Subject: Power strip for our 19-inch racks

We fit out server and telecom racks and need a basic 1U power distribution unit. It takes 230 V single-phase mains through one IEC 60320 C20 inlet and feeds ten C13 outlets, all on the front. We expect 20,000 a year. Total current is 16 A, up to 10 A at any outlet, in dry rooms at 0 to 40 °C without forced air.

It mounts to IEC 60297: panel 482.6 mm wide, 1U (44.45 mm) high, screws 465.1 mm apart across and 31.75 mm up, and everything between the rails within 450 mm. Other equipment hangs behind it, so it may reach no more than 50 mm behind the rail face. One person holds it while driving the screws, so please stay under 0.8 kg.

Our cords have plugs up to 27 mm wide, and all ten must fit side by side. A plug should pull out with 10 to 50 N. Installers lean on things: allow 150 N on a plug being pushed home, 100 N on any flat part of the face, and 60 N pulling on the supply cord's connector.

After an overload, staff must restore power from the front without a spare part. We want no switch on the face, because people knock them. No metering either.

It must protect against surges. That protection wears out, so the unit must show when it is spent, and we must be able to renew it from the front with a screwdriver while the loads keep running. It must not fit the wrong way round. It must add no leakage to earth in normal use.

No finger may reach live metal at any time, including during that renewal. Keep 3 mm of air between bare live and earthed metal. Earth makes first wherever something plugs in.

We assemble in house and have sheet-metal, machining, moulding and press shops nearby, plus die casters, extruders, wire formers, board assemblers, platers, painters and the usual component distributors.

## Design

## What 1U and 50 mm leave us

The width is tight. Ten outlets at 30 mm take 300 mm and leave 3 mm between 27 mm plugs. The inlet takes 37, the breaker 20, the surge section 59.5, an access gap 14 and two end caps 3 each: 436.5 mm. Ears and screw heads bring the body to 445.3 mm between the rails. A 31 mm pitch would make it 455, over the 450 limit.

The governing loads are 150 N on a plug anywhere along the row, 16 A through the common conductors, and a hand on a thin face plate.

## Choosing the body, the conductors and the surge position

| Choice | Taken | Alternative | Why it loses |
|---|---|---|---|
| Body | Extruded aluminium channel, about 227 mm² × 436.5 mm × 2.7 g/cm³ = 0.27 kg | Folded 1 mm steel | 141 × 436.5 × 1 mm × 7.85 g/cm³ = 0.48 kg; the unit rises to about 0.88 kg |
| Distribution | Three copper rods through all sockets | Leads from socket to socket | 30 links with 60 ends, against 33 soldered contacts and 3 splices |
| Surge section | Cartridge standing 11 mm proud | Flush cartridge | Everything behind it moves back 11 mm, to 54.5 mm behind the rail |
| Overload | Push-to-reset thermal breaker | Fuse, or rocker breaker | A fuse needs a spare; a rocker is a switch |

## A row of modules in two grooves

Each face module has tongues 40.6 mm high that run behind the channel's lips, which stand 37.4 mm apart. The modules slide in from the end and butt on each other, so no module needs a screw to the channel. Two steel ears close the ends with four tapping screws in ports extruded along the channel.

Sawn length and moulding widths add up to about ±0.4 mm. Each end cap therefore has two small pips, 0.8 mm long, which the ear flattens by a nominal 0.4 mm. That presses the seams shut.

A 150 N push at mid-span gives 150 × 465 / 4 = 17,400 Nmm. With a section modulus of about 1,700 mm³ the channel sees 10 MPa. If one 1.52 mm ear took the whole push, with the lever reaching from the ear's leg to the rack screw, its stress would be 150 × 13.5 / 16.3 = 124 MPa. Its steel yields at 140 MPa or more, and the rail behind the ear shortens that lever.

## Sixteen amps down the row

Each rod is 3 mm copper: 16 / 7.07 = 2.3 A/mm². Line, earth and neutral lie 7 mm apart, which leaves 4 mm between bare rods. Behind the cartridge the rods step back 17.5 mm and feed a socket with the same contacts and rear tray as the outlets.

A contact is one phosphor bronze strip, 7 × 0.76 mm, closed round the rod and soldered. Its two leaves stand 0.6 mm apart, so a 2 mm pin spreads each by 0.7 mm. The force is 3 × 110,000 × 0.256 × 0.71 / 14.9³ = 18 N a leaf. Solder that fills the eye shortens the leaf, and the strip's thickness varies a little; I estimate 17 to 23 N. Six leaves with friction of 0.2 to 0.35 then hold a plug with 20 to 48 N.

Earth runs from the inlet to an M4 stud in the channel, and from there by a separate lug and nut to the earth rod. Nothing interrupts it.

## Renewing surge protection on a live rack

Three varistors rated 300 V AC do the clamping: one between line and neutral, and one from each to a gas tube, which alone reaches earth. In normal use the tube blocks leakage. Two 115 °C thermal fuses are clamped between the discs, and a current fuse is to cover a short. The lamp is to be fed behind all the fuses, so that it goes dark when one opens. The outlets stay live. The gas tube, the current fuse and the lamp's series resistor and diode are not in the design yet; they still need a place on the board.

The discs stand 20 mm high. Lying flat, three 16.5 mm discs don't fit the 36.2 × 28.2 mm inside, even staggered. The part that stands proud is also the grip.

Two captive screws hold the cartridge. A rib on its skirt lets it in one way only. The skirt enters the well before any pin reaches the socket, and the earth pin is 3 mm longer. With the cartridge out, the contacts lie 4.2 mm behind slots of 4.5 × 2.3 mm.

This stack sets the channel's depth: well 16, socket 20, tray 6.6, gap 1.0, wall 1.4, together 45 mm.

## Pieces, materials and processes

| Piece | Material | Process | What it asks of the shape |
|---|---|---|---|
| Channel | Aluminium 6063-T6 | Extruded, sawn, drilled, powder coated | Even 1.4 mm walls, open ports, bare spot at the stud |
| Ears | Steel DC01 | Progressive die, powder coated | One bend, holes clear of it |
| Caps, blank, breaker plate, cartridge cover and base | PC-ABS V0 | Moulded | Thin walls, draft, ribs behind flat plates |
| Outlets, dock, socket backs | PC V0, for heat next to live metal | Moulded | Cored cells; hooks that release without slides |
| Inlet body | PBT-GF30 V0 | Moulded | Seats for the blades |
| Inlet blades | Brass, nickel plated | Stamped, tips ground, staked | Flat outline with shoulders |
| Cartridge pins | Brass, tinned | Stamped, tips ground | Shoulder between board and base |
| Contacts | Phosphor bronze, tinned | Progressive die and multi-slide | Inner bend radius twice the strip |
| Rods | Copper, tinned | Bent wire | Straight ends to thread contacts on |
| Surge board | FR4 | Etched, assembled | Wide surge tracks |

Dies and moulds suit 20,000 units, which need 200,000 outlets and 660,000 contacts a year.

**Bought:** breaker with button and nut, varistors, thermal fuses, lamp, light pipe, splices, heat-shrink, leads, screws, clips, inserts, and the earth stud with its lugs, washers and nuts.

## Building it from the rods outwards

1. Thread eleven contacts and a splice on each rod and solder them. Crimp a lead into each splice, then sleeve the splices.
2. Stake the blades in the inlet. Clamp the breaker to its plate.
3. Heat-set the dock's inserts. Line up dock and outlets, lay in the rods from behind, snap on the backs. Add breaker and inlet, and solder the leads.
4. Clinch the stud in the channel and slide the row in from the right.
5. Bolt both earth lugs through the gap at the left, then close it with the blank.
6. Fit caps, ears and end screws.
7. Solder the surge board, lay it in the cover, weld on the base, and add light pipe, screws and clips. Plug the cartridge in last.

## Verdict against the brief

| Target | Verdict |
|---|---|
| 482.6 mm panel, 1U, rack screws | Met as drawn: 44 mm of 44.45 at the highest, slots for screws 465.1 mm across and 31.75 mm up. Paint and extrusion tolerance must stay within the 0.45 mm left |
| Within 450 mm between rails | Met, 445.3 mm over the screw heads |
| 50 mm behind the rail | Met, 43.5 mm |
| Under 0.8 kg | Met, 0.67 kg |
| Ten C13 for 27 mm plugs, C20 inlet | Met, 30 mm pitch |
| 16 A in all, 10 A an outlet, at 40 °C | Rods 2.3 A/mm²; temperature rise to be tested. A thermal breaker trips earlier when warm: its maker's curve must show 16 A at 40 °C plus the unit's own heat, or another breaker is needed |
| Plug pulls out with 10 to 50 N | Estimated 20 to 48 N; to be tested |
| 150 N on a plug | Channel and ear hold; outlet moulding estimated at 25 MPa, to be tested |
| 100 N on flat parts | Blank and breaker plate met, about 19 MPa at most, where PC-ABS yields at about 50; surge section and inlet face to be tested |
| 60 N on the cord's connector | To be tested at the staked blades |
| Reset without spares; no switch or meter | Met |
| Protects against surges | Not shown yet; let-through voltage to be measured on the completed board |
| Surge part shows wear, renewed live, one way in | Renewal and keying met; the lamp's circuit is still to be completed and tested |
| No leakage to earth | Open until the gas tube is on the board; then to be tested |
| No finger on live metal | Met, also with the cartridge out: slots 2.3 mm wide against a 12 mm test finger |
| 3 mm of air, live to earthed | Met in the strip: 3.6 mm from the dock's contacts to the channel, 4 mm between rods and round the partitions between contacts. Board layout to be checked |
| Earth first | Met, 3 mm lead at inlet and cartridge; the outlets follow the plug's longer earth pin |

Weak spots still open:

- The pips don't spring back. After a row has been 20 °C warmer, up to 0.4 mm of play can remain. A spring between cap and ear would take it up.
- Only friction holds a plug, and the upper estimate is close to 50 N. If plugs hold harder than that, the leaves must stand further apart.
- The line and neutral splices stand 1.8 mm from the earth splice and rely on their sleeves. To leave 3 mm without them, the rods' ends must spread from 7 to 8.2 mm apart.

design.py (build123d, millimetres) builds the pieces and their assembly, and ends with product, the parts list, where each made piece names the folder of its shop programs. Its other words: bodies: what moves as one, the first standing still; joins: how the copies of a body hold; joints: a tree, each at 0 in the pose drawn; after: joints that move first; flexible: thin and springy; stops: copies that meet at the end of a range; cables: drawn only; order: each copy with the way it comes from, and how far; show: about six seconds of the product at work; stands: false if it is held, hung or bolted down; mounted: what a wall, door or bench holds; set: formed after fitting; comes_out: pulls right out; bends: pressed aside as the other moves; yearly: how many are made in a year; spec: the ratings, loads, sizes and flows of such a product; tools: tool points with their payload. Part 1 of 2:

FILE: design.py
"""1U rack PDU: C20 inlet, 16 A breaker, plug-in surge cartridge and ten C13 outlets.

The modules are drawn facing +z, with the channel's lips at z = 0, x along the unit and y up.
Channel, caps and ears are drawn end on: y faces the front and z runs into the channel.
"""
from math import copysign, cos, radians, sin, tan

from build123d import *


DRAFT, ROUND = 0.5, 0.3  # on moulded walls, and in their inside corners
PLAY, FIT = 0.2, 0.1  # a side, for pieces that slide and pieces that are seated
CASE_RESIN, SOCKET_RESIN, INLET_RESIN = "PC-ABS V0", "PC V0", "PBT-GF30 V0"  # what holds live metal bears the 125 C ball test

# Channel
LENGTH, HEIGHT = 436.5, 44
DEPTH, WALL = 45, 1.4
OPENING = 37.4  # between the lips
RIB = 1.3  # behind each groove
PORT_D, PORT_GAP, PORT_NECK = 2.8, 1.6, 3  # screw ports
PORT_X, PORT_Y = 17.5, -25
PORTS = [(-PORT_X, PORT_Y), (PORT_X, PORT_Y)]
EARTH_X, STUD_D, STUD_L = -209, 4, 16  # earth stud, clinched flush in the back

# Ears: IEC 60297 panel, 1U
PANEL_W, PANEL_H = 482.6, 43.65
EAR_T, EAR_BEND, EAR_CORNER, EAR_LEG_H, EAR_RAMP = 1.52, 1, 1.5, 42.4, 1
SLOT_L, SLOT_W, SLOT_SPAN, SLOT_PITCH = 15.4, 8, 463.2, 15.875
EAR_HOLE = 3.9
EAR_OUT = (PANEL_W - LENGTH) / 2

# Face plates, from the left
CAP_W, BLANK_W, INLET_W, BREAKER_W, SURGE_W, PITCH, OUTLETS = 3, 14, 37, 20, 59.5, 30, 10
BLANK_X = -LENGTH / 2 + CAP_W + BLANK_W / 2
INLET_X = BLANK_X + (BLANK_W + INLET_W) / 2
BREAKER_X = INLET_X + (INLET_W + BREAKER_W) / 2
SURGE_X = BREAKER_X + (BREAKER_W + SURGE_W) / 2
OUTLET_XS = [SURGE_X + (SURGE_W + PITCH) / 2 + i * PITCH for i in range(OUTLETS)]
PLATE_H, SEAM = OPENING - 2 * PLAY, 0.3
PLATE_T, SKIN = 2, 1.5  # plates, and the other moulded walls
TONGUE_H, TONGUE_FRONT, TONGUE_BACK, JOGGLE = 40.6, -1.5, -3.5, 1.6
BEZEL_W, BEZEL_H = 27.5, 35
BEZEL_T = 1.5
PLATE_RIB, PLATE_RIB_DEPTH = 1.2, 8  # behind the two flat plates
PIP_D, PIP_TIP, PIP_L, CRUSH = 1.2, 0.3, 0.8, 0.4  # crush pips on the caps, and how far the ears flatten them

# Inlet: IEC 60320 C20
POCKET_W, POCKET_H, POCKET_R, POCKET_DEPTH = 21, 29, 3, 20
BLADE_W, PIN_T, BLADE_SPAN, BLADE_OFFSET = 5, 2, 13, 8
BLADE_L, EARTH_LEAD, POINT, BEVEL, BEVEL_ANGLE = 14, 3, 0.8, 0.6, 20
BLADE_SEAT, TAIL_W, SHOULDER_W, BLADE_TAIL, BLADE_EYE = 4.5, 6, 7.2, 11, 2.6
STAKE_W, STAKE_L = 0.6, 1.2
FLOOR, INLET_WALL = 2, 1.7
BLADES = [(BLADE_OFFSET / 2, -BLADE_SPAN / 2), (BLADE_OFFSET / 2, BLADE_SPAN / 2), (-BLADE_OFFSET / 2, 0)]  # L, N, E
POCKET_Z = BEZEL_T - POCKET_DEPTH
BLADE_EYE_Y = TAIL_W / 2 - BLADE_SEAT - BLADE_TAIL

# Sockets: IEC 60320 C13 (sheet F); heights count from the core's face
CORE_W, CORE_H, CORE_L, CORE_KEY, CORE_R = 15.8, 23, 18, 5.3, 3.2
RECESS_W, RECESS_H, RECESS_KEY, RECESS_R = 22, 30, 6, 5
PIN_W, PIN_SPAN, PIN_OFFSET = 4, 14, 4
POLES = [(-PIN_OFFSET / 2, -PIN_SPAN / 2), (-PIN_OFFSET / 2, PIN_SPAN / 2), (PIN_OFFSET / 2, 0)]  # L, N, E
ENTRY_W, ENTRY_H, ENTRY_LEAD = 4.5, 2.3, 0.3
CELL_WALL, PARTITION, PARTITION_X, BARRIER_L = 1.2, 1, 2.5, 14
SOCKET_L = CORE_L + FLOOR

# Socket back
BACK_W, BACK_H, BACK_R, BACK_WALL, BACK_FLOOR, BACK_ROOM = 19.4, 24.6, 2, 1.15, 1.5, 5.1
NOTCH, HOOK, LEDGE = 3.4, 0.4, 0.9
RAKE = 15  # of barbs and ledges: a plug's push draws the hooks further on
HOOK_W, CATCH_Z = PIN_SPAN / 2 - NOTCH, LEDGE + PLAY
HOOK_YS = (-PIN_SPAN / 4, PIN_SPAN / 4)
BED_L, BED_W, SEAT_L = 14.4, 1.1, 7.6

# Contacts and bus rods
LEAF_W, LEAF_L, LEAN, FLARE_L, FLARE = 7, 15.5, 4.8, 2, 30  # the leaves stand 0.6 apart: a pin spreads each by 0.7
ROD_D, ROD_BEND, ROD_JOG_X, ROD_START, ROD_END = 3, 4.5, -89, -131.5, 208
STRIP, STRIP_BEND = 0.76, (ROD_D + FIT) / 2
ROD_Z = -SOCKET_L - PLAY - ROD_D / 2
SPLICE_D, SPLICE_L, SPLICE_BORE, SPLICE_WALL, SPLICE_SKIRT = 5.2, 15, 2.4, 0.6, 2.5

# Breaker
NECK_D, NECK_FLAT, NECK_L, NOSE_D, NOSE_Z = 10, 4.5, 3, 8.6, 6.5
BUTTON_D, BUTTON_Z, RING_D, RING_TEETH = 6, 8, 18.4, 40
TRIP = 3  # stroke of the button
CASE, TAB, TAB_Y = (14, 28, 24), (6.3, 0.8, 8), 9
TAB_EYE_Z = -PLATE_T - CASE[2] - TAB[2] + 2.5

# Surge cartridge and its dock
COVER_W, BLOCK_W, BLOCK_H, BLOCK_R, BLOCK_EDGE = 58.9, 39.2, 31.2, 1.5, 0.8
BLOCK_T = 11
LAMP_AT, LENS_D, LENS_T, SCREW_SPAN, HEAD_D = (9.7, 6), 3.3, 0.6, 50.5, 5
SCREWS = [(-SCREW_SPAN / 2, 0), (SCREW_SPAN / 2, 0)]
DOCK_X, DOCK_Z, SLEEVE_H, WELL_PLAY = 6.5, -16, 21, 0.25  # the dock's socket and well
FUNNEL, KEY_L, KEY_W, KEY_Y = 1, 2, 1.4, 9  # the well's lead-in and key
BASE_T, BASE_RIM, BOARD_T, LEAD_ROOM = 1.2, 1.2, 1.6, 1.7
RIDGE, RIDGE_W = 0.35, 0.6  # energy director of the base's weld
SKIRT_Z = DOCK_Z + PLAY + BASE_T
BOARD_Z = SKIRT_Z + LEAD_ROOM
HOLLOW_W, HOLLOW_H = BLOCK_W - 2 * SKIN, BLOCK_H - 2 * SKIN
BOARD_W, BOARD_H, BOARD_R = HOLLOW_W - 2 * PLAY, HOLLOW_H - 2 * PLAY, 1
COVER_RIB, COVER_RIB_L, COVER_RIB_SPAN = 1.1, 1.2, 19
PIN_L, PIN_TAIL, PIN_HOLE, SHOULDER = 10, 2.8, 3, 1
LAMP, PIPE_D, PIPE_L = (1.25, 2, 0.8), 2.8, 19
PINS = [(DOCK_X + x, y) for x, y in POLES]
SCREW_D, SCREW_L, SCREW_PITCH, SCREW_TURNS = 2.5, 12, 0.45, 10
INSERT_D, INSERT_L, BOSS_D, BOSS_RIB, BORE_D, TIP_ROOM = 3.5, 5.7, 7.4, 4, 5, 1
INSERT_Z, CLIP_Z, CLIP_T, GROOVE_D = -8, -7.6, 0.5, 1.9
COLLAR_Z = CLIP_Z + CLIP_T + SCREW_TURNS * SCREW_PITCH

# Varistors, with a thermal fuse clamped between each two by a sleeve
DISC_D, DISC_T, DISC_H, DISC_SPAN = 16.5, 4.5, 20, 7.5
LINK, LINK_SPAN, LEG_D, LEG_HOLE = (8, 2.5, 7), 9, 0.8, 1
STACK_X, STACK_Y, ROW, DISC_Z = -8, 2.6, (DISC_T + LINK[1]) / 2, DISC_H - DISC_D / 2
DISCS = [(STACK_X, STACK_Y + row * ROW) for row in (-2, 0, 2)]
LINKS = [(STACK_X - 3.5, STACK_Y - ROW), (STACK_X + 1.5, STACK_Y + ROW)]
SHRINK_T, SHRINK_L = 0.3, 12

# Earth bond and leads
WASHER_T, NUT_T, LUG_T, LUG_L, LUG_TUBE, LEAD_D = 0.5, 3.2, 1.6, 14, 4.2, 3.4
LUG_ZS = (WASHER_T, 2 * WASHER_T + LUG_T + NUT_T)
LUG_TURNS, LEAD_BEND = (63, -35), 3 * LEAD_D

UP = (Align.CENTER, Align.CENTER, Align.MIN)
DOWN = (Align.CENTER, Align.CENTER, Align.MAX)


def level(z):
    return Plane.XY.offset(z)


def top_edges(builder):
    return builder.faces().sort_by(Axis.Z)[-1].outer_wire().edges()


def bottom_edges(builder):
    return builder.faces().sort_by(Axis.Z)[0].outer_wire().edges()


def root_edges(builder, z):
    """Where a wall rises from the flat face at that height."""
    return builder.faces().filter_by(Plane.XY).filter_by_position(Axis.Z, z - 0.01, z + 0.01)[0].inner_wires()[0].edges()


def both_halves(half):
    return half + [(-x, *rest) for x, *rest in reversed(half)]


def keyed(width, height, key, radius, grow=0):
    """The C13 outline: round corners on the left, two chamfers on the earth side."""
    x, y = width / 2, height / 2
    with BuildSketch() as outline:
        Polygon((-x, -y), (x - key, -y), (x, key - y), (x, y - key), (x - key, y), (-x, y), align=None)
        left = outline.vertices().group_by(Axis.X)[0]
        right = outline.vertices().filter_by_position(Axis.X, 0, x)
        fillet(left, radius)
        fillet(right, 1.5)
        if grow:
            offset(amount=grow)
    return outline.sketch


def plate_section():
    """A face plate seen end on: it fills the opening, and its tongues run behind the lips."""
    edge, tip, knee = PLATE_H / 2, TONGUE_H / 2, PLATE_H / 2 - JOGGLE
    with BuildSketch() as section:
        Polygon(*both_halves([(knee, -PLATE_T), (knee + JOGGLE / 2, TONGUE_BACK), (tip, TONGUE_BACK), (tip, TONGUE_FRONT), (edge, TONGUE_FRONT), (edge, 0)]), align=None)
    return section.sketch


def face_plate(width, bezel=False):
    """The plates butt on each other; their tongues have a lead-in for the grooves."""
    with BuildPart() as plate:
        with BuildSketch(Plane.YZ):
            add(plate_section())
        extrude(amount=width / 2, both=True)
        chamfer(plate.edges().filter_by(Axis.Y).filter_by(lambda edge: abs(edge.center().Z + PLATE_T) > FIT), SEAM)
        if bezel:
            with BuildSketch():
                RectangleRounded(BEZEL_W, BEZEL_H, 1)
            extrude(amount=BEZEL_T, taper=2)
            chamfer(top_edges(plate), 0.4)
        else:
            with BuildSketch(level(-PLATE_T)):  # a rib behind each edge
                with GridLocations(width - 2 * PLATE_RIB, 0, 2, 1):
                    Rectangle(PLATE_RIB, PLATE_H - PLAY)
            extrude(amount=-PLATE_RIB_DEPTH, taper=DRAFT)
    return plate.part


def make_channel():
    inside = HEIGHT - 2 * WALL
    groove_front, groove_back = TONGUE_FRONT + PLAY, TONGUE_BACK - PLAY
    with BuildPart() as channel:
        with BuildSketch():
            with Locations((0, -DEPTH / 2)):
                RectangleRounded(HEIGHT, DEPTH, 1)
            with Locations((0, WALL - DEPTH)):
                Rectangle(inside, DEPTH - WALL + groove_back - RIB, align=(Align.CENTER, Align.MIN), mode=Mode.SUBTRACT)
            with Locations((0, groove_back)):
                Rectangle(inside, groove_front - groove_back, align=(Align.CENTER, Align.MIN), mode=Mode.SUBTRACT)
            Rectangle(OPENING, DEPTH / 2, mode=Mode.SUBTRACT)
            with Locations(*[Location(port, turn) for port, turn in zip(PORTS, (180, 0))]):
                Circle(PORT_D / 2 + WALL)
                Rectangle(inside / 2 - PORT_X, PORT_NECK, align=(Align.MIN, Align.CENTER))
                Circle(PORT_D / 2, mode=Mode.SUBTRACT)
                Rectangle(2 * PORT_D, PORT_GAP, align=(Align.MAX, Align.CENTER), mode=Mode.SUBTRACT)
        extrude(amount=LENGTH)
        with Locations(Location((0, -DEPTH, LENGTH / 2 + EARTH_X), (90, 0, 0))):
            Hole(STUD_D / 2, 2 * WALL)
    return channel.part


def make_ear():
    bend = EAR_T + EAR_BEND
    with BuildPart() as ear:
        with BuildSketch(level(-EAR_T)) as leg:
            with Locations((0, -DEPTH)):
                Rectangle(EAR_LEG_H, DEPTH - bend, align=(Align.CENTER, Align.MIN))
            fillet(leg.vertices().group_by(Axis.Y)[0], EAR_CORNER)
            with Locations(*PORTS):
                Circle(EAR_HOLE / 2, mode=Mode.SUBTRACT)
        extrude(amount=EAR_T)
        revolve(ear.faces().sort_by(Axis.Y)[-1], Axis((0, -bend, -bend), (-1, 0, 0)), 90)
        with BuildSketch(Plane.XZ) as flange:
            x, root = PANEL_H / 2, EAR_LEG_H / 2
            Polygon(*both_halves([(x, -EAR_OUT), (x, -bend - EAR_RAMP), (root, -bend)]), align=None)
            fillet(flange.vertices().group_by(Axis.Y)[0], EAR_CORNER)
            with Locations((0, (LENGTH - SLOT_SPAN) / 2)), GridLocations(SLOT_PITCH, 0, 3, 1):
                SlotOverall(SLOT_L, SLOT_W, rotation=90, mode=Mode.SUBTRACT)
        extrude(amount=EAR_T)
    return ear.part


def make_end_cap():
    """The ear flattens its two pips, which take up the row's tolerances and press the seams shut."""
    step, gap = TONGUE_BACK - RIB - 2 * PLAY, PIP_L - CRUSH
    with BuildPart() as cap:
        with BuildSketch(level(gap)):
            add(plate_section())
        extrude(amount=CAP_W - gap)
        chamfer(cap.faces().sort_by(Axis.Y)[-1].edges().filter_by(Axis.X).sort_by(Axis.Z)[-1], SEAM)
        with BuildSketch(level(gap)):  # the wall that closes the channel
            with Locations((0, -PLATE_T)):
                Rectangle(PLATE_H, -step, align=(Align.CENTER, Align.MAX))
            with Locations((0, step)):
                RectangleRounded(TONGUE_H, DEPTH - WALL - PLAY + step, 0.5, align=(Align.CENTER, Align.MAX))
            with Locations((0, PORT_Y)), GridLocations(HEIGHT, 0, 2, 1):
                SlotCenterToCenter(HEIGHT - 2 * PORT_X, PORT_D + 2 * WALL + 2 * PLAY, mode=Mode.SUBTRACT)
        extrude(amount=SKIN)
        with Locations((0, TONGUE_BACK + PIP_D / 2, gap)), GridLocations(OPENING + PIP_D, 0, 2, 1):  # drawn as moulded
            Cone(PIP_TIP / 2, PIP_D / 2, PIP_L, align=DOWN)
    return cap.part


def make_blank():
    return face_plate(BLANK_W)


def inlet_pocket():
    """The C20 pocket, with a seat for each blade's shoulder."""
    with BuildPart() as pocket:
        with BuildSketch(level(POCKET_Z)):
            RectangleRounded(POCKET_W, POCKET_H, POCKET_R)
        extrude(amount=POCKET_DEPTH, taper=-DRAFT)
        fillet(bottom_edges(pocket), ROUND)
        with Locations(*[(x, y, POCKET_Z) for x, y in BLADES]):
            Box(PIN_T + 0.05, SHOULDER_W + FIT, FLOOR, align=DOWN)
    return pocket.part


def make_inlet_body():
    with BuildPart() as inlet:
        add(face_plate(INLET_W, bezel=True))
        with BuildSketch(level(-PLATE_T)):  # the cup round the pocket
            RectangleRounded(POCKET_W + 2 * INLET_WALL, POCKET_H + 2 * INLET_WALL, POCKET_R + INLET_WALL)
        extrude(amount=POCKET_Z - FLOOR + PLATE_T, taper=DRAFT)
        fillet(root_edges(inlet, -PLATE_T), ROUND)
        with BuildSketch(level(POCKET_Z - FLOOR)):  # bosses that steady the blades
            with Locations(*BLADES):
                RectangleRounded(PIN_T + 2 * SKIN, SHOULDER_W + 2 * SKIN, 1)
        extrude(amount=FLOOR - BLADE_SEAT, taper=2)
        add(inlet_pocket(), mode=Mode.SUBTRACT)
        with Locations(*[(x, y, POCKET_Z) for x, y in BLADES]):
            Box(PIN_T + 0.05, TAIL_W + 0.05, BLADE_SEAT, align=DOWN, mode=Mode.SUBTRACT)
    return inlet.part


def bevels(tip):
    """What comes off both faces of a flat pin whose tip lies at that y, so that it parts a contact's leaves."""
    run = copysign(BEVEL / tan(radians(BEVEL_ANGLE)), tip)
    with BuildPart() as wedges:
        with BuildSketch(Plane.YZ):
            Polygon((tip, PIN_T / 2 - BEVEL), (tip, PIN_T / 2), (tip - run, PIN_T / 2), align=None)
            mirror(about=Plane.XZ)
        extrude(amount=TAIL_W, both=True)
    return wedges.part


def blade_outline(earth, staked=False):
    """Half a blade from tail to tip; y = 0 is the pocket's floor. The earth blade is longer at both ends."""
    x, length, end = TAIL_W / 2, BLADE_L + earth * EARTH_LEAD, -BLADE_SEAT - BLADE_TAIL - earth * EARTH_LEAD
    lug = [(x, -BLADE_SEAT - 2 * STAKE_L), (x - STAKE_W, -BLADE_SEAT - STAKE_L), (x, -BLADE_SEAT - STAKE_L), (x + STAKE_W, -BLADE_SEAT), (x, -BLADE_SEAT)]
    shoulder = [(x, -FLOOR), (SHOULDER_W / 2, -FLOOR), (SHOULDER_W / 2, 0)]
    blade = [(BLADE_W / 2, 0), (BLADE_W / 2, length - 2 * POINT), (BLADE_W / 2 - POINT, length)]
    return [(x - POINT, end), (x, end + POINT), *(lug if staked else []), *shoulder, *blade]


def make_blade(earth=False, staked=True):
    with BuildPart() as blade:
        with BuildSketch():
            Polygon(*both_halves(blade_outline(earth, staked)), align=None)
            with Locations((0, BLADE_EYE_Y - earth * EARTH_LEAD)):  # the lead is hooked through it, then soldered
                Circle(BLADE_EYE / 2, mode=Mode.SUBTRACT)
        extrude(amount=PIN_T / 2, both=True)
        add(bevels(BLADE_L + earth * EARTH_LEAD), mode=Mode.SUBTRACT)
    return blade.part


def make_earth_blade():
    return make_blade(earth=True)


def make_breaker_plate():
    with BuildPart() as plate:
        add(face_plate(BREAKER_W))
        with BuildSketch():  # the flat keeps the breaker from turning
            Circle(NECK_D / 2 + FIT)
            split(bisect_by=Plane.YZ.offset(NECK_FLAT + FIT), keep=Keep.BOTTOM)
        extrude(amount=-PLATE_T, mode=Mode.SUBTRACT)
    return plate.part


def socket_core():
    """The C13 boss, its face at z = 0."""
    with BuildPart() as core:
        with BuildSketch(level(-SOCKET_L)):
            add(keyed(CORE_W, CORE_H, CORE_KEY, CORE_R))
        extrude(amount=FLOOR)
        extrude(core.faces().sort_by(Axis.Z)[-1], amount=CORE_L, taper=DRAFT)
        chamfer(top_edges(core), SEAM)
    return core.part


def socket_mouth(outline):
    """What is open to the front: the gap between that outline and the core, and the three entries."""
    with BuildPart() as mouth:
        with BuildSketch(level(-CORE_L)):
            add(outline)
        extrude(amount=CORE_L, taper=-DRAFT)
        fillet(bottom_edges(mouth), ROUND)
        for y in HOOK_YS:  # windows and ledges for the back's hooks
            with BuildSketch(Plane.XZ.offset(y)):
                x, width, ledge = BACK_W / 2 + FIT, HOOK + PLAY, LEDGE - SOCKET_L
                Polygon(*both_halves([(x, -SOCKET_L), (x, ledge), (x + width, ledge - width * tan(radians(RAKE))), (x + width, -CORE_L)]), align=None)
            extrude(amount=HOOK_W / 2 + PLAY, both=True)
        add(socket_core(), mode=Mode.SUBTRACT)
        with BuildSketch():
            with Locations(*POLES):
                Rectangle(ENTRY_W + 2 * ENTRY_LEAD, ENTRY_H + 2 * ENTRY_LEAD)
        extrude(amount=-ENTRY_LEAD, taper=45)
        with Locations(*POLES):
            Box(ENTRY_W, ENTRY_H, SKIN, align=DOWN)
    return mouth.part


def core_cells():
    """A cell for each contact, and three more that keep the walls even."""
    with BuildPart() as cells:
        with BuildSketch(level(-SOCKET_L)) as plan:
            add(keyed(CORE_W, CORE_H, CORE_KEY, CORE_R, -CELL_WALL))
            with GridLocations(0, PIN_SPAN / 2, 1, 2):
                Rectangle(CORE_W, PARTITION, mode=Mode.SUBTRACT)
            with Locations(*[(PARTITION_X if y else -PARTITION_X, y) for x, y in POLES]):
                Rectangle(PARTITION, PIN_SPAN / 2 + PARTITION, mode=Mode.SUBTRACT)
            fillet(plan.vertices().filter_by(lambda v: abs(v.Y) < PIN_SPAN / 4 + PARTITION), PARTITION / 2)
        extrude(amount=SOCKET_L - SKIN, taper=DRAFT)
    return cells.part


def barriers():
    """The partitions run on behind a socket, between the contacts' loops."""
    with BuildPart() as walls:
        with BuildSketch(level(-SOCKET_L)):
            with GridLocations(0, PIN_SPAN / 2, 1, 2):
                Rectangle(BARRIER_L, PARTITION)
        extrude(amount=2 * PLAY - BACK_ROOM, taper=DRAFT)
    return walls.part


def outlet_mouth():
    return socket_mouth(keyed(RECESS_W, RECESS_H, RECESS_KEY, RECESS_R))


def make_outlet():
    with BuildPart() as outlet:
        add(face_plate(PITCH, bezel=True))
        with BuildSketch(level(-PLATE_T)):  # the cup round the recess
            add(keyed(RECESS_W, RECESS_H, RECESS_KEY, RECESS_R, SKIN))
        extrude(amount=BEZEL_T - SOCKET_L + PLATE_T, taper=DRAFT)
        fillet(root_edges(outlet, -PLATE_T), ROUND)
        with Locations((0, 0, BEZEL_T)):
            add(barriers())
            add([outlet_mouth(), core_cells()], mode=Mode.SUBTRACT)
    return outlet.part


def back_outside():
    with BuildPart() as outside:
        with BuildSketch(level(FLOOR)):
            RectangleRounded(BACK_W, BACK_H, BACK_R)
        extrude(amount=-FLOOR - BACK_ROOM - BACK_FLOOR, taper=DRAFT)
    return outside.part

def make_socket_back():
    """A tray with a seat for each contact's eye, its rim at z = 0; the fingers between the rods are hooks."""
    with BuildPart() as back:
        add(back_outside())
        with BuildSketch(level(-BACK_ROOM)):
            RectangleRounded(BACK_W - 2 * BACK_WALL, BACK_H - 2 * BACK_WALL, BACK_R - BACK_WALL)
            with GridLocations(0, PIN_SPAN / 2, 1, 3):
                Rectangle(2 * BACK_W, NOTCH)
        extrude(amount=BACK_ROOM + FLOOR, taper=-DRAFT, mode=Mode.SUBTRACT)
        with GridLocations(0, BACK_H, 1, 2):
            Box(2 * BACK_W, BACK_H - PIN_SPAN, FLOOR, align=UP, mode=Mode.SUBTRACT)
        with Locations((0, 0, -BACK_ROOM)), GridLocations(0, PIN_SPAN / 2, 1, 3):
            Box(BED_L, BED_W, BACK_ROOM - PLAY - ROD_D - FIT, align=UP)
        with Locations(*[(x, y, SOCKET_L + ROD_Z - STRIP_BEND - STRIP) for x, y in POLES]):
            Box(SEAT_L, NOTCH, ROD_D, align=UP, mode=Mode.SUBTRACT)
        for y in HOOK_YS:
            with BuildSketch(Plane.XZ.offset(y)):
                x, barb = BACK_W / 2, BACK_W / 2 + FIT + HOOK
                root = CATCH_Z + (FIT + 2 * HOOK) * tan(radians(RAKE))
                Polygon((x - HOOK, root), (barb, CATCH_Z), (barb, CATCH_Z + PLAY), (x - FIT, FLOOR), (x - HOOK, FLOOR), align=None)
                mirror(about=Plane.YZ)
            extrude(amount=HOOK_W / 2 - PLAY, both=True)
    return back.part


def make_contact():
    """A clip of two leaves on the pin's axis; its eye wraps the rod and is soldered to it."""
    radius, lean, flare = STRIP_BEND + STRIP / 2, radians(LEAN), radians(FLARE)
    root = Vector(radius * cos(lean), ROD_Z + radius * sin(lean))
    waist = root + Vector(-sin(lean), cos(lean)) * LEAF_L
    tip = waist + Vector(sin(flare), cos(flare)) * FLARE_L
    with BuildPart() as contact:
        with BuildSketch(Plane.YZ):
            with BuildLine():
                FilletPolyline(root, waist, tip, radius=radius)
                mirror(about=Plane.YZ)
                CenterArc((0, ROD_Z), radius, 180 - LEAN, 180 + 2 * LEAN)
            trace(line_width=STRIP)
        extrude(amount=LEAF_W / 2, both=True)
    return contact.part


def make_bus_rod():
    """Runs behind the outlets, then steps back under the dock."""
    front, rear = BEZEL_T + ROD_Z, DOCK_Z + ROD_Z
    with BuildPart() as rod:
        with BuildLine(Plane.XZ):
            FilletPolyline((ROD_START, rear), (ROD_JOG_X, rear), (ROD_JOG_X, front), (ROD_END, front), radius=ROD_BEND)
        with BuildSketch(Plane.YZ.offset(ROD_START)):
            with Locations((0, rear)):
                Circle(ROD_D / 2)
        sweep()
    return rod.part


def skirt(grow=0):
    """The cartridge's outline in the well; a rib on its right side keys it against going in upside down."""
    with BuildSketch() as outline:
        RectangleRounded(BLOCK_W + 2 * grow, BLOCK_H + 2 * grow, BLOCK_R + grow)
        with Locations((BLOCK_W / 2, KEY_Y)):
            Rectangle(2 * (KEY_L + grow), KEY_W + 2 * grow)
    return outline.sketch


def dock_well():
    """All that is open to the front: the well, the socket in its floor, and the screws' bores."""
    with BuildSketch() as sleeve:
        RectangleRounded(RECESS_W, SLEEVE_H, 2)
    with BuildPart() as well:
        with BuildSketch(level(TONGUE_FRONT)):
            add(skirt(WELL_PLAY))
        extrude(amount=DOCK_Z - TONGUE_FRONT, taper=DRAFT)
        fillet(bottom_edges(well), ROUND)
        with BuildSketch(level(TONGUE_FRONT)):
            RectangleRounded(BLOCK_W + 2 * (WELL_PLAY + FUNNEL), BLOCK_H + 2 * (WELL_PLAY + FUNNEL), BLOCK_R + WELL_PLAY + FUNNEL)
        extrude(amount=-FUNNEL - PLAY, taper=45)
        with Locations((DOCK_X, 0, DOCK_Z)):
            add(socket_mouth(sleeve.sketch))
        with BuildSketch(level(INSERT_Z)):
            with Locations(*SCREWS):
                Circle(BORE_D / 2)
        extrude(amount=TONGUE_FRONT - INSERT_Z, taper=-DRAFT)
        with Locations(*[(x, y, INSERT_Z) for x, y in SCREWS]):
            Cylinder(INSERT_D / 2, INSERT_L + TIP_ROOM, align=DOWN)
    return well.part


def make_surge_dock():
    """Lies behind the cartridge."""
    with BuildPart() as dock:
        with Locations((0, 0, TONGUE_FRONT)):
            Box(SURGE_W, TONGUE_H, TONGUE_FRONT - TONGUE_BACK, align=DOWN)
        chamfer(top_edges(dock).filter_by(Axis.Y), SEAM)
        with BuildSketch(level(TONGUE_BACK)):
            add(skirt(WELL_PLAY + SKIN))
        extrude(amount=DOCK_Z - SKIN - TONGUE_BACK, taper=DRAFT)
        fillet(root_edges(dock, TONGUE_BACK), ROUND)
        with BuildSketch(level(TONGUE_BACK)):
            with Locations(*SCREWS):
                Circle(BOSS_D / 2)
            Rectangle(SCREW_SPAN, BOSS_RIB)
        extrude(amount=INSERT_Z - INSERT_L - TIP_ROOM - SKIN - TONGUE_BACK, taper=DRAFT)
        with BuildSketch(level(DOCK_Z - SKIN)):
            with Locations((DOCK_X, 0)):
                RectangleRounded(RECESS_W + 2 * SKIN, SLEEVE_H + 2 * SKIN, 2 + SKIN)
        extrude(amount=SKIN - SOCKET_L, taper=DRAFT)
        fillet(root_edges(dock, DOCK_Z - SKIN), ROUND)
        add(dock_well(), mode=Mode.SUBTRACT)
        with Locations((DOCK_X, 0, DOCK_Z)):
            add(barriers())
            add(core_cells(), mode=Mode.SUBTRACT)
    return dock.part


def cover_hollow():
    """The room for the board, with the ribs that back it."""
    with BuildPart() as hollow:
        with BuildSketch(level(SKIRT_Z)):
            RectangleRounded(HOLLOW_W, HOLLOW_H, 0.6)
        extrude(amount=BLOCK_T - SKIN - SKIRT_Z, taper=DRAFT)
        fillet(top_edges(hollow), ROUND)
        with BuildSketch(level(BOARD_Z + BOARD_T + PLAY)):
            with Locations((PINS[0][0], 0)), GridLocations(0, HOLLOW_H, 1, 2):
                Rectangle(COVER_RIB, 2 * COVER_RIB_L)
            with GridLocations(HOLLOW_W, COVER_RIB_SPAN, 2, 2):
                Rectangle(2 * COVER_RIB_L, COVER_RIB)
        extrude(amount=BLOCK_T - BOARD_Z - BOARD_T, taper=-DRAFT, mode=Mode.SUBTRACT)
    return hollow.part


def make_surge_cover():
    with BuildPart() as cover:
        with BuildSketch():
            RectangleRounded(COVER_W, PLATE_H, BLOCK_R)
        extrude(amount=TONGUE_FRONT)
        chamfer(top_edges(cover), SEAM)
        with BuildSketch():
            RectangleRounded(BLOCK_W, BLOCK_H, BLOCK_R)
        extrude(amount=BLOCK_T, taper=DRAFT)
        chamfer(top_edges(cover), BLOCK_EDGE)
        fillet(root_edges(cover, 0), ROUND)
        with BuildSketch(level(TONGUE_FRONT)):  # the skirt guides the cartridge into the well
            add(skirt())
        extrude(amount=SKIRT_Z - TONGUE_FRONT, taper=DRAFT)
        with Locations(*[(x, y, TONGUE_FRONT) for x, y in SCREWS]):  # collars that stop the clips
            Cylinder(BORE_D / 2 - PLAY, TONGUE_FRONT - COLLAR_Z, align=DOWN)
        add(cover_hollow(), mode=Mode.SUBTRACT)
        with Locations(*SCREWS):
            CounterSinkHole(SCREW_D / 2 + FIT, HEAD_D / 2, -COLLAR_Z, 90)
        with Locations((*LAMP_AT, BLOCK_T)):
            Hole(PIPE_D / 2, SKIN)
    return cover.part


def make_surge_base():
    """Closes the cover; its rim carries the board, and its ridge melts away in the weld."""
    with BuildPart() as base:
        with BuildSketch():
            add(skirt(-FIT))
        extrude(amount=-BASE_T)
        chamfer(bottom_edges(base), SEAM)
        with BuildSketch():
            RectangleRounded(HOLLOW_W - FIT, HOLLOW_H - FIT, BOARD_R)
            RectangleRounded(HOLLOW_W - FIT - 2 * BASE_RIM, HOLLOW_H - FIT - 2 * BASE_RIM, 0.5, mode=Mode.SUBTRACT)
        extrude(amount=LEAD_ROOM)
        fillet(base.faces().filter_by(Plane.XY).group_by(Axis.Z)[1].sort_by(SortBy.AREA)[-1].edges(), ROUND)
        with Locations(*PINS):
            Box(PIN_W + PLAY, PIN_T + PLAY, BASE_T, align=DOWN, mode=Mode.SUBTRACT)
        with BuildSketch():  # drawn as moulded, into the cover's rim
            RectangleRounded(HOLLOW_W + 2 * (PLAY + RIDGE_W), HOLLOW_H + 2 * (PLAY + RIDGE_W), BLOCK_R)
            offset(amount=-RIDGE_W, mode=Mode.SUBTRACT)
        extrude(amount=RIDGE, taper=35)
    return base.part


def make_surge_board():
    with BuildPart() as board:
        with BuildSketch():
            RectangleRounded(BOARD_W, BOARD_H, BOARD_R)
            with Locations(*PINS):
                Circle(PIN_HOLE / 2, mode=Mode.SUBTRACT)
            for places, span in ((DISCS, DISC_SPAN), (LINKS, LINK_SPAN)):
                with Locations(*places), GridLocations(span, 0, 2, 1):
                    Circle(LEG_HOLE / 2, mode=Mode.SUBTRACT)
        extrude(amount=BOARD_T)
    return board.part


def pin_outline(length):
    """Half a cartridge pin from tip to tail; y = 0 is the board's underside."""
    x, tip = PIN_W / 2, -LEAD_ROOM - BASE_T - length
    shoulder = [(x, -LEAD_ROOM), (x + SHOULDER, -LEAD_ROOM), (x + SHOULDER, 0), (PIN_T / 2, 0)]
    return [(x - POINT, tip), (x, tip + 2 * POINT), *shoulder, (PIN_T / 2, PIN_TAIL)]


def make_surge_pin(length=PIN_L):
    with BuildPart() as pin:
        with BuildSketch():
            Polygon(*both_halves(pin_outline(length)), align=None)
        extrude(amount=PIN_T / 2, both=True)
        add(bevels(-LEAD_ROOM - BASE_T - length), mode=Mode.SUBTRACT)
    return pin.part


def make_surge_earth_pin():
    return make_surge_pin(PIN_L + EARTH_LEAD)


# Bought parts
def make_breaker():
    with BuildPart() as breaker:
        with BuildSketch(level(-PLATE_T)):
            Circle(NECK_D / 2)
            split(bisect_by=Plane.YZ.offset(NECK_FLAT), keep=Keep.BOTTOM)
        extrude(amount=PLATE_T + NECK_L)
        Cylinder(NOSE_D / 2, NOSE_Z, align=UP)
        fillet(top_edges(breaker), 0.5)
        with BuildSketch(level(-PLATE_T)):
            RectangleRounded(*CASE[:2], 1.5)
        extrude(amount=-CASE[2])
        with Locations((0, 0, -PLATE_T - CASE[2])), GridLocations(0, 2 * TAB_Y, 1, 2):
            Box(*TAB, align=DOWN)
        with Locations(Location((0, 0, TAB_EYE_Z), (90, 0, 0))):
            Hole(BLADE_EYE / 2)
        Cylinder(BUTTON_D / 2 + 0.15, NOSE_Z, align=UP, mode=Mode.SUBTRACT)
    return breaker.part


def make_button():
    with BuildPart() as button:
        Cylinder(BUTTON_D / 2, BUTTON_Z, align=UP)
        fillet(top_edges(button), 0.6)
    return button.part


def make_ring_nut():
    with BuildPart() as nut:
        with BuildSketch(Plane.XZ):
            bore, rim = NECK_D / 2, RING_D / 2
            Polygon((bore, 0), (rim, 0), (rim, NECK_L - 1), (rim - 0.6, NECK_L - 0.5), (bore + 1, NECK_L), (bore, NECK_L), align=None)
        revolve()
        with PolarLocations(RING_D / 2 + 0.1, RING_TEETH):
            Cylinder(0.45, NECK_L, align=UP, mode=Mode.SUBTRACT)
    return nut.part


def make_lamp():
    with BuildPart() as lamp:
        Box(*LAMP, align=UP)
    return lamp.part


def make_light_pipe():
    """Brings the lamp's light to the face, and keeps a finger 20 from the mains."""
    with BuildPart() as pipe:
        Cylinder(LENS_D / 2, LENS_T, align=UP)
        fillet(top_edges(pipe), LENS_T - FIT)
        Cylinder(PIPE_D / 2 + 0.04, PIPE_L, align=DOWN)  # over its press-fit ribs
    return pipe.part


def make_varistor():
    with BuildPart() as varistor:
        with Locations(Location((0, 0, DISC_Z), (90, 0, 0))):
            Cylinder(DISC_D / 2, DISC_T)
        fillet(varistor.edges().filter_by(GeomType.CIRCLE), 1)
        with Locations((0, 0, -PIN_TAIL)), GridLocations(DISC_SPAN, 0, 2, 1):
            Cylinder(LEG_D / 2, PIN_TAIL + DISC_Z, align=UP)
    return varistor.part


def make_thermal_fuse():
    with BuildPart() as fuse:
        with BuildSketch(Plane.XZ):
            with BuildLine():
                FilletPolyline((LINK_SPAN / 2, -PIN_TAIL), (LINK_SPAN / 2, DISC_Z / 4), (LINK_SPAN / 8, DISC_Z), radius=2)
            trace(line_width=LEG_D - PLAY)
            mirror(about=Plane.YZ)
        extrude(amount=(LEG_D - PLAY) / 2, both=True)
        with Locations((0, 0, DISC_Z)):
            Box(*LINK)
    return fuse.part


def make_stack_sleeve():
    with BuildPart() as sleeve:  # shrunk on, and drawn a little closer than the stack
        with BuildSketch(level(DISC_Z)):
            RectangleRounded(DISC_D + 2 * SHRINK_T, 4 * ROW + DISC_T + 2 * SHRINK_T - PLAY, 1 + SHRINK_T)
            offset(amount=-SHRINK_T, mode=Mode.SUBTRACT)
        extrude(amount=SHRINK_L / 2, both=True)
    return sleeve.part


def make_splice():
    """Soldered on the solid rod at +z, crimped on the stranded lead at -z."""
    with BuildPart() as splice:
        Cylinder(SPLICE_D / 2, SPLICE_L)
        Cylinder((ROD_D + FIT) / 2, SPLICE_L / 2, align=UP, mode=Mode.SUBTRACT)
        with Locations((0, 0, -SPLICE_WALL)):
            Cylinder(SPLICE_BORE / 2, SPLICE_L / 2, align=DOWN, mode=Mode.SUBTRACT)
    return splice.part


def make_splice_sleeve():
    with BuildPart() as sleeve:  # shrunk on, and drawn a little closer than the splice
        Cylinder(SPLICE_D / 2 + SPLICE_WALL, SPLICE_L + 2 * SPLICE_SKIRT)
        Hole((SPLICE_D - FIT) / 2)
    return sleeve.part


def cross_recess(span, depth):
    with BuildPart() as recess:
        for turn in (0, 90):
            with BuildSketch(Plane.XZ.rotated((0, 0, turn))):
                Polygon((-span / 2, 0), (-span / 6, -depth), (span / 6, -depth), (span / 2, 0), align=None)
            extrude(amount=span / 9, both=True)
    return recess.part


def make_captive_screw():
    with BuildPart() as screw:
        Cylinder(SCREW_D / 2, SCREW_L, align=DOWN)
        Cone(SCREW_D / 2, HEAD_D / 2, (HEAD_D - SCREW_D) / 2, align=DOWN)
        with BuildSketch(level(CLIP_Z)):
            Circle(SCREW_D)
            Circle(GROOVE_D / 2, mode=Mode.SUBTRACT)
        extrude(amount=CLIP_T + 0.05, mode=Mode.SUBTRACT)
        add(cross_recess(3, 1.4), mode=Mode.SUBTRACT)
    return screw.part


def make_end_screw(d=3.5, length=13, head_d=6.6, head_h=2.9, point_d=0.7, point_l=2.8):
    with BuildPart() as screw:
        Cylinder(head_d / 2, head_h, align=UP)
        fillet(top_edges(screw), head_h / 2)
        Cylinder(d / 2, length - point_l, align=DOWN)
        with Locations((0, 0, -length)):
            Cone(point_d / 2, d / 2, point_l, align=UP)
        with Locations((0, 0, head_h)):
            add(cross_recess(d, head_h * 0.7), mode=Mode.SUBTRACT)
    return screw.part


def make_earth_stud():
    with BuildPart() as stud:
        Cylinder(STUD_D / 2, STUD_L, align=UP)
        chamfer(top_edges(stud), 0.45)
    return stud.part


def make_clip():
    with BuildPart() as clip:
        with BuildSketch():
            Circle(2.25)
            Circle(GROOVE_D / 2, mode=Mode.SUBTRACT)
            Rectangle(3, 1.6, align=(Align.MIN, Align.CENTER), mode=Mode.SUBTRACT)
        extrude(amount=CLIP_T)
    return clip.part


def make_insert():
    with BuildPart() as insert:
        Cylinder(INSERT_D / 2, INSERT_L, align=DOWN)
        Hole(SCREW_D / 2)
    return insert.part


def make_toothed_washer():
    with BuildPart() as washer:
        with BuildSketch():
            Circle(4)
            Circle(2.15, mode=Mode.SUBTRACT)
            with PolarLocations(4, 8):
                Rectangle(1.8, 1.2, mode=Mode.SUBTRACT)
        extrude(amount=WASHER_T)
    return washer.part


def make_earth_lug():
    with BuildPart() as lug:
        with BuildSketch():
            Circle(4)
            Rectangle(LUG_L / 2 + 1, LUG_TUBE - 1, align=(Align.MIN, Align.CENTER))
            Circle(2.15, mode=Mode.SUBTRACT)
        extrude(amount=LUG_T)
        with Locations(Location((LUG_L, 0, LUG_TUBE / 2), (0, 90, 0))):
            Cylinder(LUG_TUBE / 2, LUG_L / 2, align=DOWN)
            Hole(1.3, LUG_L / 2 - 1)
    return lug.part


def make_earth_nut():
    with BuildPart() as nut:
        with BuildSketch():
            RegularPolygon(3.5, 6, major_radius=False)
            Circle(2, mode=Mode.SUBTRACT)
        extrude(amount=NUT_T)
    return nut.part


FACE = Location((0, 0, HEIGHT / 2), (90, 0, 0))


def at(x, y=0, z=0):
    return FACE * Pos(x, y, z)


if __name__ == "__main__":
    ends = [FACE * Rot(0, 0, turn) * Plane.YZ.offset(-LENGTH / 2).location for turn in (0, 180)]
    sockets = [at(SURGE_X + DOCK_X, 0, DOCK_Z)] + [at(x, 0, BEZEL_T) for x in OUTLET_XS]
    blades = [at(INLET_X + x, y, POCKET_Z) * Plane.YZ.location for x, y in BLADES]
    pins = [at(SURGE_X + x, y, BOARD_Z) * Plane.XZ.location for x, y in PINS]
    screws = [at(SURGE_X + x, y) for x, y in SCREWS]
    splices = [at(ROD_START, y, DOCK_Z + ROD_Z) * Rot(0, 90, 0) for x, y in POLES]
    board, stud = at(SURGE_X, 0, BOARD_Z + BOARD_T), at(EARTH_X, 0, WALL - DEPTH)
    ear, cap, end_screw, outlet, back = make_ear(), make_end_cap(), make_end_screw(), make_outlet(), make_socket_back()
    contact, rod, blade, pin = make_contact(), make_bus_rod(), make_blade(), make_surge_pin()
    screw, clip, insert, washer = make_captive_screw(), make_clip(), make_insert(), make_toothed_washer()
    varistor, thermal_fuse, splice, splice_sleeve = make_varistor(), make_thermal_fuse(), make_splice(), make_splice_sleeve()
    lug, nut = make_earth_lug(), make_earth_nut()
    assembly = Compound(children=[
        ends[0] * make_channel(),  # Channel-1
        *[end * ear for end in ends],  # Rack ear
        *[end * cap for end in ends],  # End cap
        *[end * Location((x, y, -EAR_T), (180, 0, 0)) * end_screw for end in ends for x, y in PORTS],  # End screw
        at(BLANK_X) * make_blank(),  # Blank-1
        at(INLET_X) * make_inlet_body(),  # Inlet body-1
        *[place * blade for place in blades[:2]],  # Inlet blade
        blades[2] * make_earth_blade(),  # Inlet earth blade-1
        at(BREAKER_X) * make_breaker_plate(),  # Breaker plate-1
        at(BREAKER_X) * make_breaker(),  # Breaker-1
        at(BREAKER_X) * make_button(),  # Breaker button-1
        at(BREAKER_X) * make_ring_nut(),  # Breaker nut-1
        at(SURGE_X) * make_surge_dock(),  # Surge dock-1
        *[place * Pos(0, 0, INSERT_Z) * insert for place in screws],  # Insert
        at(SURGE_X) * make_surge_cover(),  # Surge cover-1
        at(SURGE_X, 0, SKIRT_Z) * make_surge_base(),  # Surge base-1
        at(SURGE_X, 0, BOARD_Z) * make_surge_board(),  # Surge board-1
        *[board * Pos(place) * varistor for place in DISCS],  # Varistor
        *[board * Pos(place) * thermal_fuse for place in LINKS],  # Thermal fuse
        board * Pos(STACK_X, STACK_Y) * make_stack_sleeve(),  # Stack sleeve-1
        board * Pos(LAMP_AT) * make_lamp(),  # Lamp-1
        at(SURGE_X, 0, BLOCK_T) * Pos(LAMP_AT) * make_light_pipe(),  # Light pipe-1
        *[place * pin for place in pins[:2]],  # Surge pin
        pins[2] * make_surge_earth_pin(),  # Surge earth pin-1
        *[place * screw for place in screws],  # Captive screw
        *[place * Pos(0, 0, CLIP_Z) * Rot(0, 0, 90) * clip for place in screws],  # Clip
        *[at(x) * outlet for x in OUTLET_XS],  # Outlet
        *[place * Pos(0, 0, -SOCKET_L) * back for place in sockets],  # Socket back
        *[place * Pos(x, y) * contact for x, y in POLES for place in sockets],  # Contact
        *[at(0, y) * rod for x, y in POLES],  # Bus rod
        *[place * splice for place in splices],  # Splice
        *[place * splice_sleeve for place in splices],  # Splice sleeve
        stud * Pos(0, 0, -WALL) * make_earth_stud(),  # Earth stud-1
        *[stud * Pos(0, 0, z) * washer for z in (0, LUG_ZS[0] + LUG_T, LUG_ZS[1] + LUG_T)],  # Toothed washer
        *[stud * Location((0, 0, z), turn) * lug for z, turn in zip(LUG_ZS, LUG_TURNS)],  # Earth lug
        *[stud * Pos(0, 0, z + LUG_T + WASHER_T) * nut for z in LUG_ZS],  # Earth nut
    ])


def copies(piece, last, first=1):
    return [f"{piece}-{i}" for i in range(first, last + 1)]

def moulded(folder, material=CASE_RESIN):
    return {"folder": folder, "material": material, "finish": "#3a393d plastic"}


def point(x, y=0, z=0):
    return list(at(x, y, z).position)


def lead(colour, *stations):
    """A 2.5 mm2 lead through (x, y, z) stations, each with its heading, as the modules are drawn."""
    return {"d": LEAD_D, "finish": f"{colour} plastic", "through": [["frame", point(*p), [dx, -dz, dy]] for p, (dx, dy, dz) in stations]}


FRONT, REAR, LEFT, RIGHT = [0, -1, 0], [0, 1, 0], [-1, 0, 0], [1, 0, 0]
ALONG = (1, 0, 0)
BREAKER = "thermal circuit breaker, push to reset, 16 A 250 V, M10x1 neck"
UNDONE = {"left screw": 360 * SCREW_TURNS, "right screw": 360 * SCREW_TURNS}
SOCKETS = ["Surge dock-1", *copies("Outlet", OUTLETS)]
CONTACTS = [copies("Contact", (i + 1) * len(SOCKETS), i * len(SOCKETS) + 1) for i in range(3)]  # L, N, E; the dock's first
RODS, BLADE_COPIES, PIN_COPIES = copies("Bus rod", 3), [*copies("Inlet blade", 2), "Inlet earth blade-1"], [*copies("Surge pin", 2), "Surge earth pin-1"]
L_EYE, N_EYE, E_EYE = [(INLET_X + x, y, POCKET_Z + BLADE_EYE_Y - (0 if y else EARTH_LEAD)) for x, y in BLADES]
LEAD_Z = DOCK_Z + ROD_Z
L_SPLICE, N_SPLICE, E_SPLICE = [(ROD_START - SPLICE_L / 2, y, LEAD_Z) for x, y in POLES]
LUG_WAYS = [(cos(radians(turn)), sin(radians(turn)), 0) for turn in LUG_TURNS]
INLET_LUG, ROD_LUG = [((EARTH_X + LUG_L * x, LUG_L * y, WALL - DEPTH + z + LUG_TUBE / 2), (x, y, 0)) for (x, y, _), z in zip(LUG_WAYS, LUG_ZS)]
LOOP_X, LOOP_Y = INLET_LUG[0][0] + LEAD_BEND * LUG_WAYS[0][1], INLET_LUG[0][1] - LEAD_BEND * LUG_WAYS[0][0]
EARTH_LOOP = [((LOOP_X + LEAD_BEND * cos(radians(turn)), LOOP_Y + LEAD_BEND * sin(radians(turn)), INLET_LUG[0][2] + rise), (sin(radians(turn)), -cos(radians(turn)), slope))
              for turn, rise, slope in ((110, 0.3, 0.1), (70, 1.2, 0.15), (30, 2.6, 0.25), (-10, 4.6, 0.3))]  # it climbs from the lug to the blade's eye
STACK, SPLICES, SLEEVES = [*copies("Varistor", 3), *copies("Thermal fuse", 2)], copies("Splice", 3), copies("Splice sleeve", 3)

product = {
    "name": "1U rack PDU, 16 A, ten C13 outlets, with breaker and surge cartridge",
    "yearly": 20000,
    "pieces": {
        "Channel": {"folder": "channel", "material": "aluminium 6063-T6", "finish": "#38373b paint"},
        "Rack ear": {"folder": "rack_ear", "material": "steel DC01", "finish": "#38373b paint"},
        "End cap": moulded("end_cap"),
        "Blank": moulded("blank"),
        "Inlet body": moulded("inlet_body", INLET_RESIN),
        "Breaker plate": moulded("breaker_plate"),
        "Surge dock": moulded("surge_dock", SOCKET_RESIN),
        "Surge cover": moulded("surge_cover"),
        "Surge base": moulded("surge_base"),
        "Outlet": moulded("outlet", SOCKET_RESIN),
        "Socket back": moulded("socket_back", SOCKET_RESIN),
        "Inlet blade": {"folder": "inlet_blade", "material": "brass C260", "finish": "nickel", "set": True},
        "Inlet earth blade": {"folder": "inlet_earth_blade", "material": "brass C260", "finish": "nickel", "set": True},
        "Surge pin": {"folder": "surge_pin", "material": "brass C260", "finish": "tin"},
        "Surge earth pin": {"folder": "surge_earth_pin", "material": "brass C260", "finish": "tin"},
        "Contact": {"folder": "contact", "material": "phosphor bronze", "finish": "tin", "flexible": True},
        "Bus rod": {"folder": "bus_rod", "material": "copper", "finish": "tin"},
        "Surge board": {"folder": "surge_board", "material": "FR4", "finish": "green plastic"},
        "Breaker": {"bought": BREAKER, "material": "bakelite", "finish": "#3a393d plastic", "grams": 18,
                    "threads": [{"male": True, "d": NECK_D, "pitch": 1, "from": [0, 0, NECK_L], "to": [0, 0, -PLATE_T]}]},
        "Breaker button": {"bought": BREAKER, "material": "PA6", "finish": "#3a393d plastic", "grams": 0.5},
        "Breaker nut": {"bought": "knurled panel nut M10x1", "material": "PA6", "finish": "#3a393d plastic", "grams": 0.6,
                        "threads": [{"male": False, "d": NECK_D, "pitch": 1, "from": [0, 0, 0], "to": [0, 0, NECK_L]}]},
        "Lamp": {"bought": "LED 0805 green, 2 V 2 mA", "finish": "clear", "grams": 0.01},
        "Light pipe": {"bought": "press-fit panel light pipe 3 mm x 19, ribbed, UL94 V-0", "material": "PC", "finish": "clear", "grams": 0.15},
        "Varistor": {"bought": "varistor 14D471K, 300 V AC, in-line leads", "material": "ceramic", "finish": "blue plastic", "grams": 3},
        "Thermal fuse": {"bought": "radial thermal fuse 115 C, 10 A 250 V", "material": "ceramic", "finish": "white plastic", "grams": 0.5},
        "Stack sleeve": {"bought": "heat-shrink tube 25.4 x 12, polyolefin, 125 C, flame retardant", "material": "polyolefin", "finish": "red plastic", "grams": 0.3, "flexible": True},
        "Splice": {"bought": "bare step-down butt splice, 3.1 bore to 2.5 mm2, 30 A", "material": "copper, tinned", "finish": "tin", "grams": 2},
        "Splice sleeve": {"bought": "heat-shrink tube 9.5 x 20, polyolefin, 600 V, 125 C, flame retardant", "material": "polyolefin", "finish": "yellow plastic", "grams": 0.3, "flexible": True},
        "Captive screw": {"bought": "captive countersunk screw M2.5x12, cross recess, with clip groove", "material": "steel", "finish": "nickel", "grams": 0.5,
                          "threads": [{"male": True, "d": SCREW_D, "pitch": SCREW_PITCH, "from": [0, 0, CLIP_Z], "to": [0, 0, -SCREW_L]}]},
        "Clip": {"bought": "DIN6799 1.9"},
        "Insert": {"bought": "INSERT M2.5x5.7"},
        "End screw": {"bought": "TAPPING 3.5x13", "finish": "blackened steel"},
        "Earth stud": {"bought": "STUD M4x16"},
        "Toothed washer": {"bought": "toothed lock washer DIN 6797 A 4.3", "material": "spring steel", "finish": "zinc steel", "grams": 0.1},
        "Earth lug": {"bought": "bare ring terminal 2.5 mm2, M4", "material": "copper, tinned", "finish": "tin", "grams": 1.2},
        "Earth nut": {"bought": "ISO4032 M4"},
    },
    "bodies": {
        "frame": ["Channel-1"],
        "button": ["Breaker button-1"],
        "cartridge": ["Surge cover-1", "Surge base-1", "Surge board-1", "Lamp-1", "Light pipe-1", "Stack sleeve-1", *STACK, *PIN_COPIES],
        "left screw": ["Captive screw-1", "Clip-1"],
        "right screw": ["Captive screw-2", "Clip-2"],
    },
    "joins": [
        *[[contact, rod, "solder"] for rod, row in zip(RODS, CONTACTS) for contact in row],
        *[[splice, rod, "solder"] for splice, rod in zip(SPLICES, RODS)],
        *[[sleeve, splice, "clamp"] for sleeve, splice in zip(SLEEVES, SPLICES)],
        ["Earth stud-1", "Channel-1", "press"],
        *[[back, socket, "snap"] for back, socket in zip(copies("Socket back", len(SOCKETS)), SOCKETS)],
        *[[blade, "Inlet body-1", "stake"] for blade in BLADE_COPIES],
        *[[part, "Surge board-1", "solder"] for part in (*PIN_COPIES, *STACK, "Lamp-1")],
        *[["Stack sleeve-1", disc, "clamp"] for disc in ("Varistor-1", "Varistor-3")],
        ["Light pipe-1", "Surge cover-1", "press"],
        *[[f"Insert-{i}", "Surge dock-1", "press"] for i in (1, 2)],  # set with heat; drawn at the hole's size, without the knurl
        *[[f"Clip-{i}", f"Captive screw-{i}", "snap"] for i in (1, 2)],
        ["Surge base-1", "Surge cover-1", "weld"],  # ultrasonic
    ],
    "joints": [
        {"name": "trip", "type": "slide", "on": "frame", "moves": "button", "at": point(BREAKER_X), "axis": FRONT, "range": [0, TRIP]},
        {"name": "swap", "type": "slide", "on": "frame", "moves": "cartridge", "at": point(SURGE_X), "axis": FRONT, "range": [0, 40],
         "comes_out": True, "after": UNDONE},
        # The screws leave only the dock's thread: their clips keep them in the cover, and they ride out with the cartridge
        *[{"name": name, "type": "screw", "on": "frame", "moves": name, "at": point(SURGE_X + x), "axis": FRONT, "pitch": SCREW_PITCH,
           "range": [0, turns], "comes_out": True} for (name, turns), (x, y) in zip(UNDONE.items(), SCREWS)],
    ],
    "stops": [
        {"joint": "swap", "at": 0, "between": ["Surge cover-1", "Surge dock-1"]},
        *[{"joint": name, "at": turns, "between": [f"Clip-{i}", "Surge cover-1"]} for i, (name, turns) in enumerate(UNDONE.items(), 1)],
    ],
    "bends": [[row[0], pin] for row, pin in zip(CONTACTS, PIN_COPIES)],  # a pin parts the two leaves; they are drawn free
    "cables": [  # line to the breaker and on to its rod; neutral; earth to the stud and on to its rod. Each end is crimped, or hooked and soldered
        lead("brown", (L_EYE, (1, 0.3, 0)), ((BREAKER_X, TAB_Y, TAB_EYE_Z), (1, 0.3, 0))),
        lead("brown", ((BREAKER_X, -TAB_Y, TAB_EYE_Z), (1, 0.3, -1)), (L_SPLICE, ALONG)),
        lead("blue", (N_EYE, ALONG), ((BREAKER_X - 6, N_SPLICE[1], LEAD_Z), ALONG), (N_SPLICE, ALONG)),
        lead("#9bbd2f", INLET_LUG, *EARTH_LOOP, (E_EYE, (-0.75, -0.65, 0.4))),
        lead("#9bbd2f", ROD_LUG, ((INLET_X, -14, LEAD_Z), ALONG), ((BREAKER_X, -3, LEAD_Z - 1), (1, 0.5, 0)), (E_SPLICE, ALONG)),
    ],
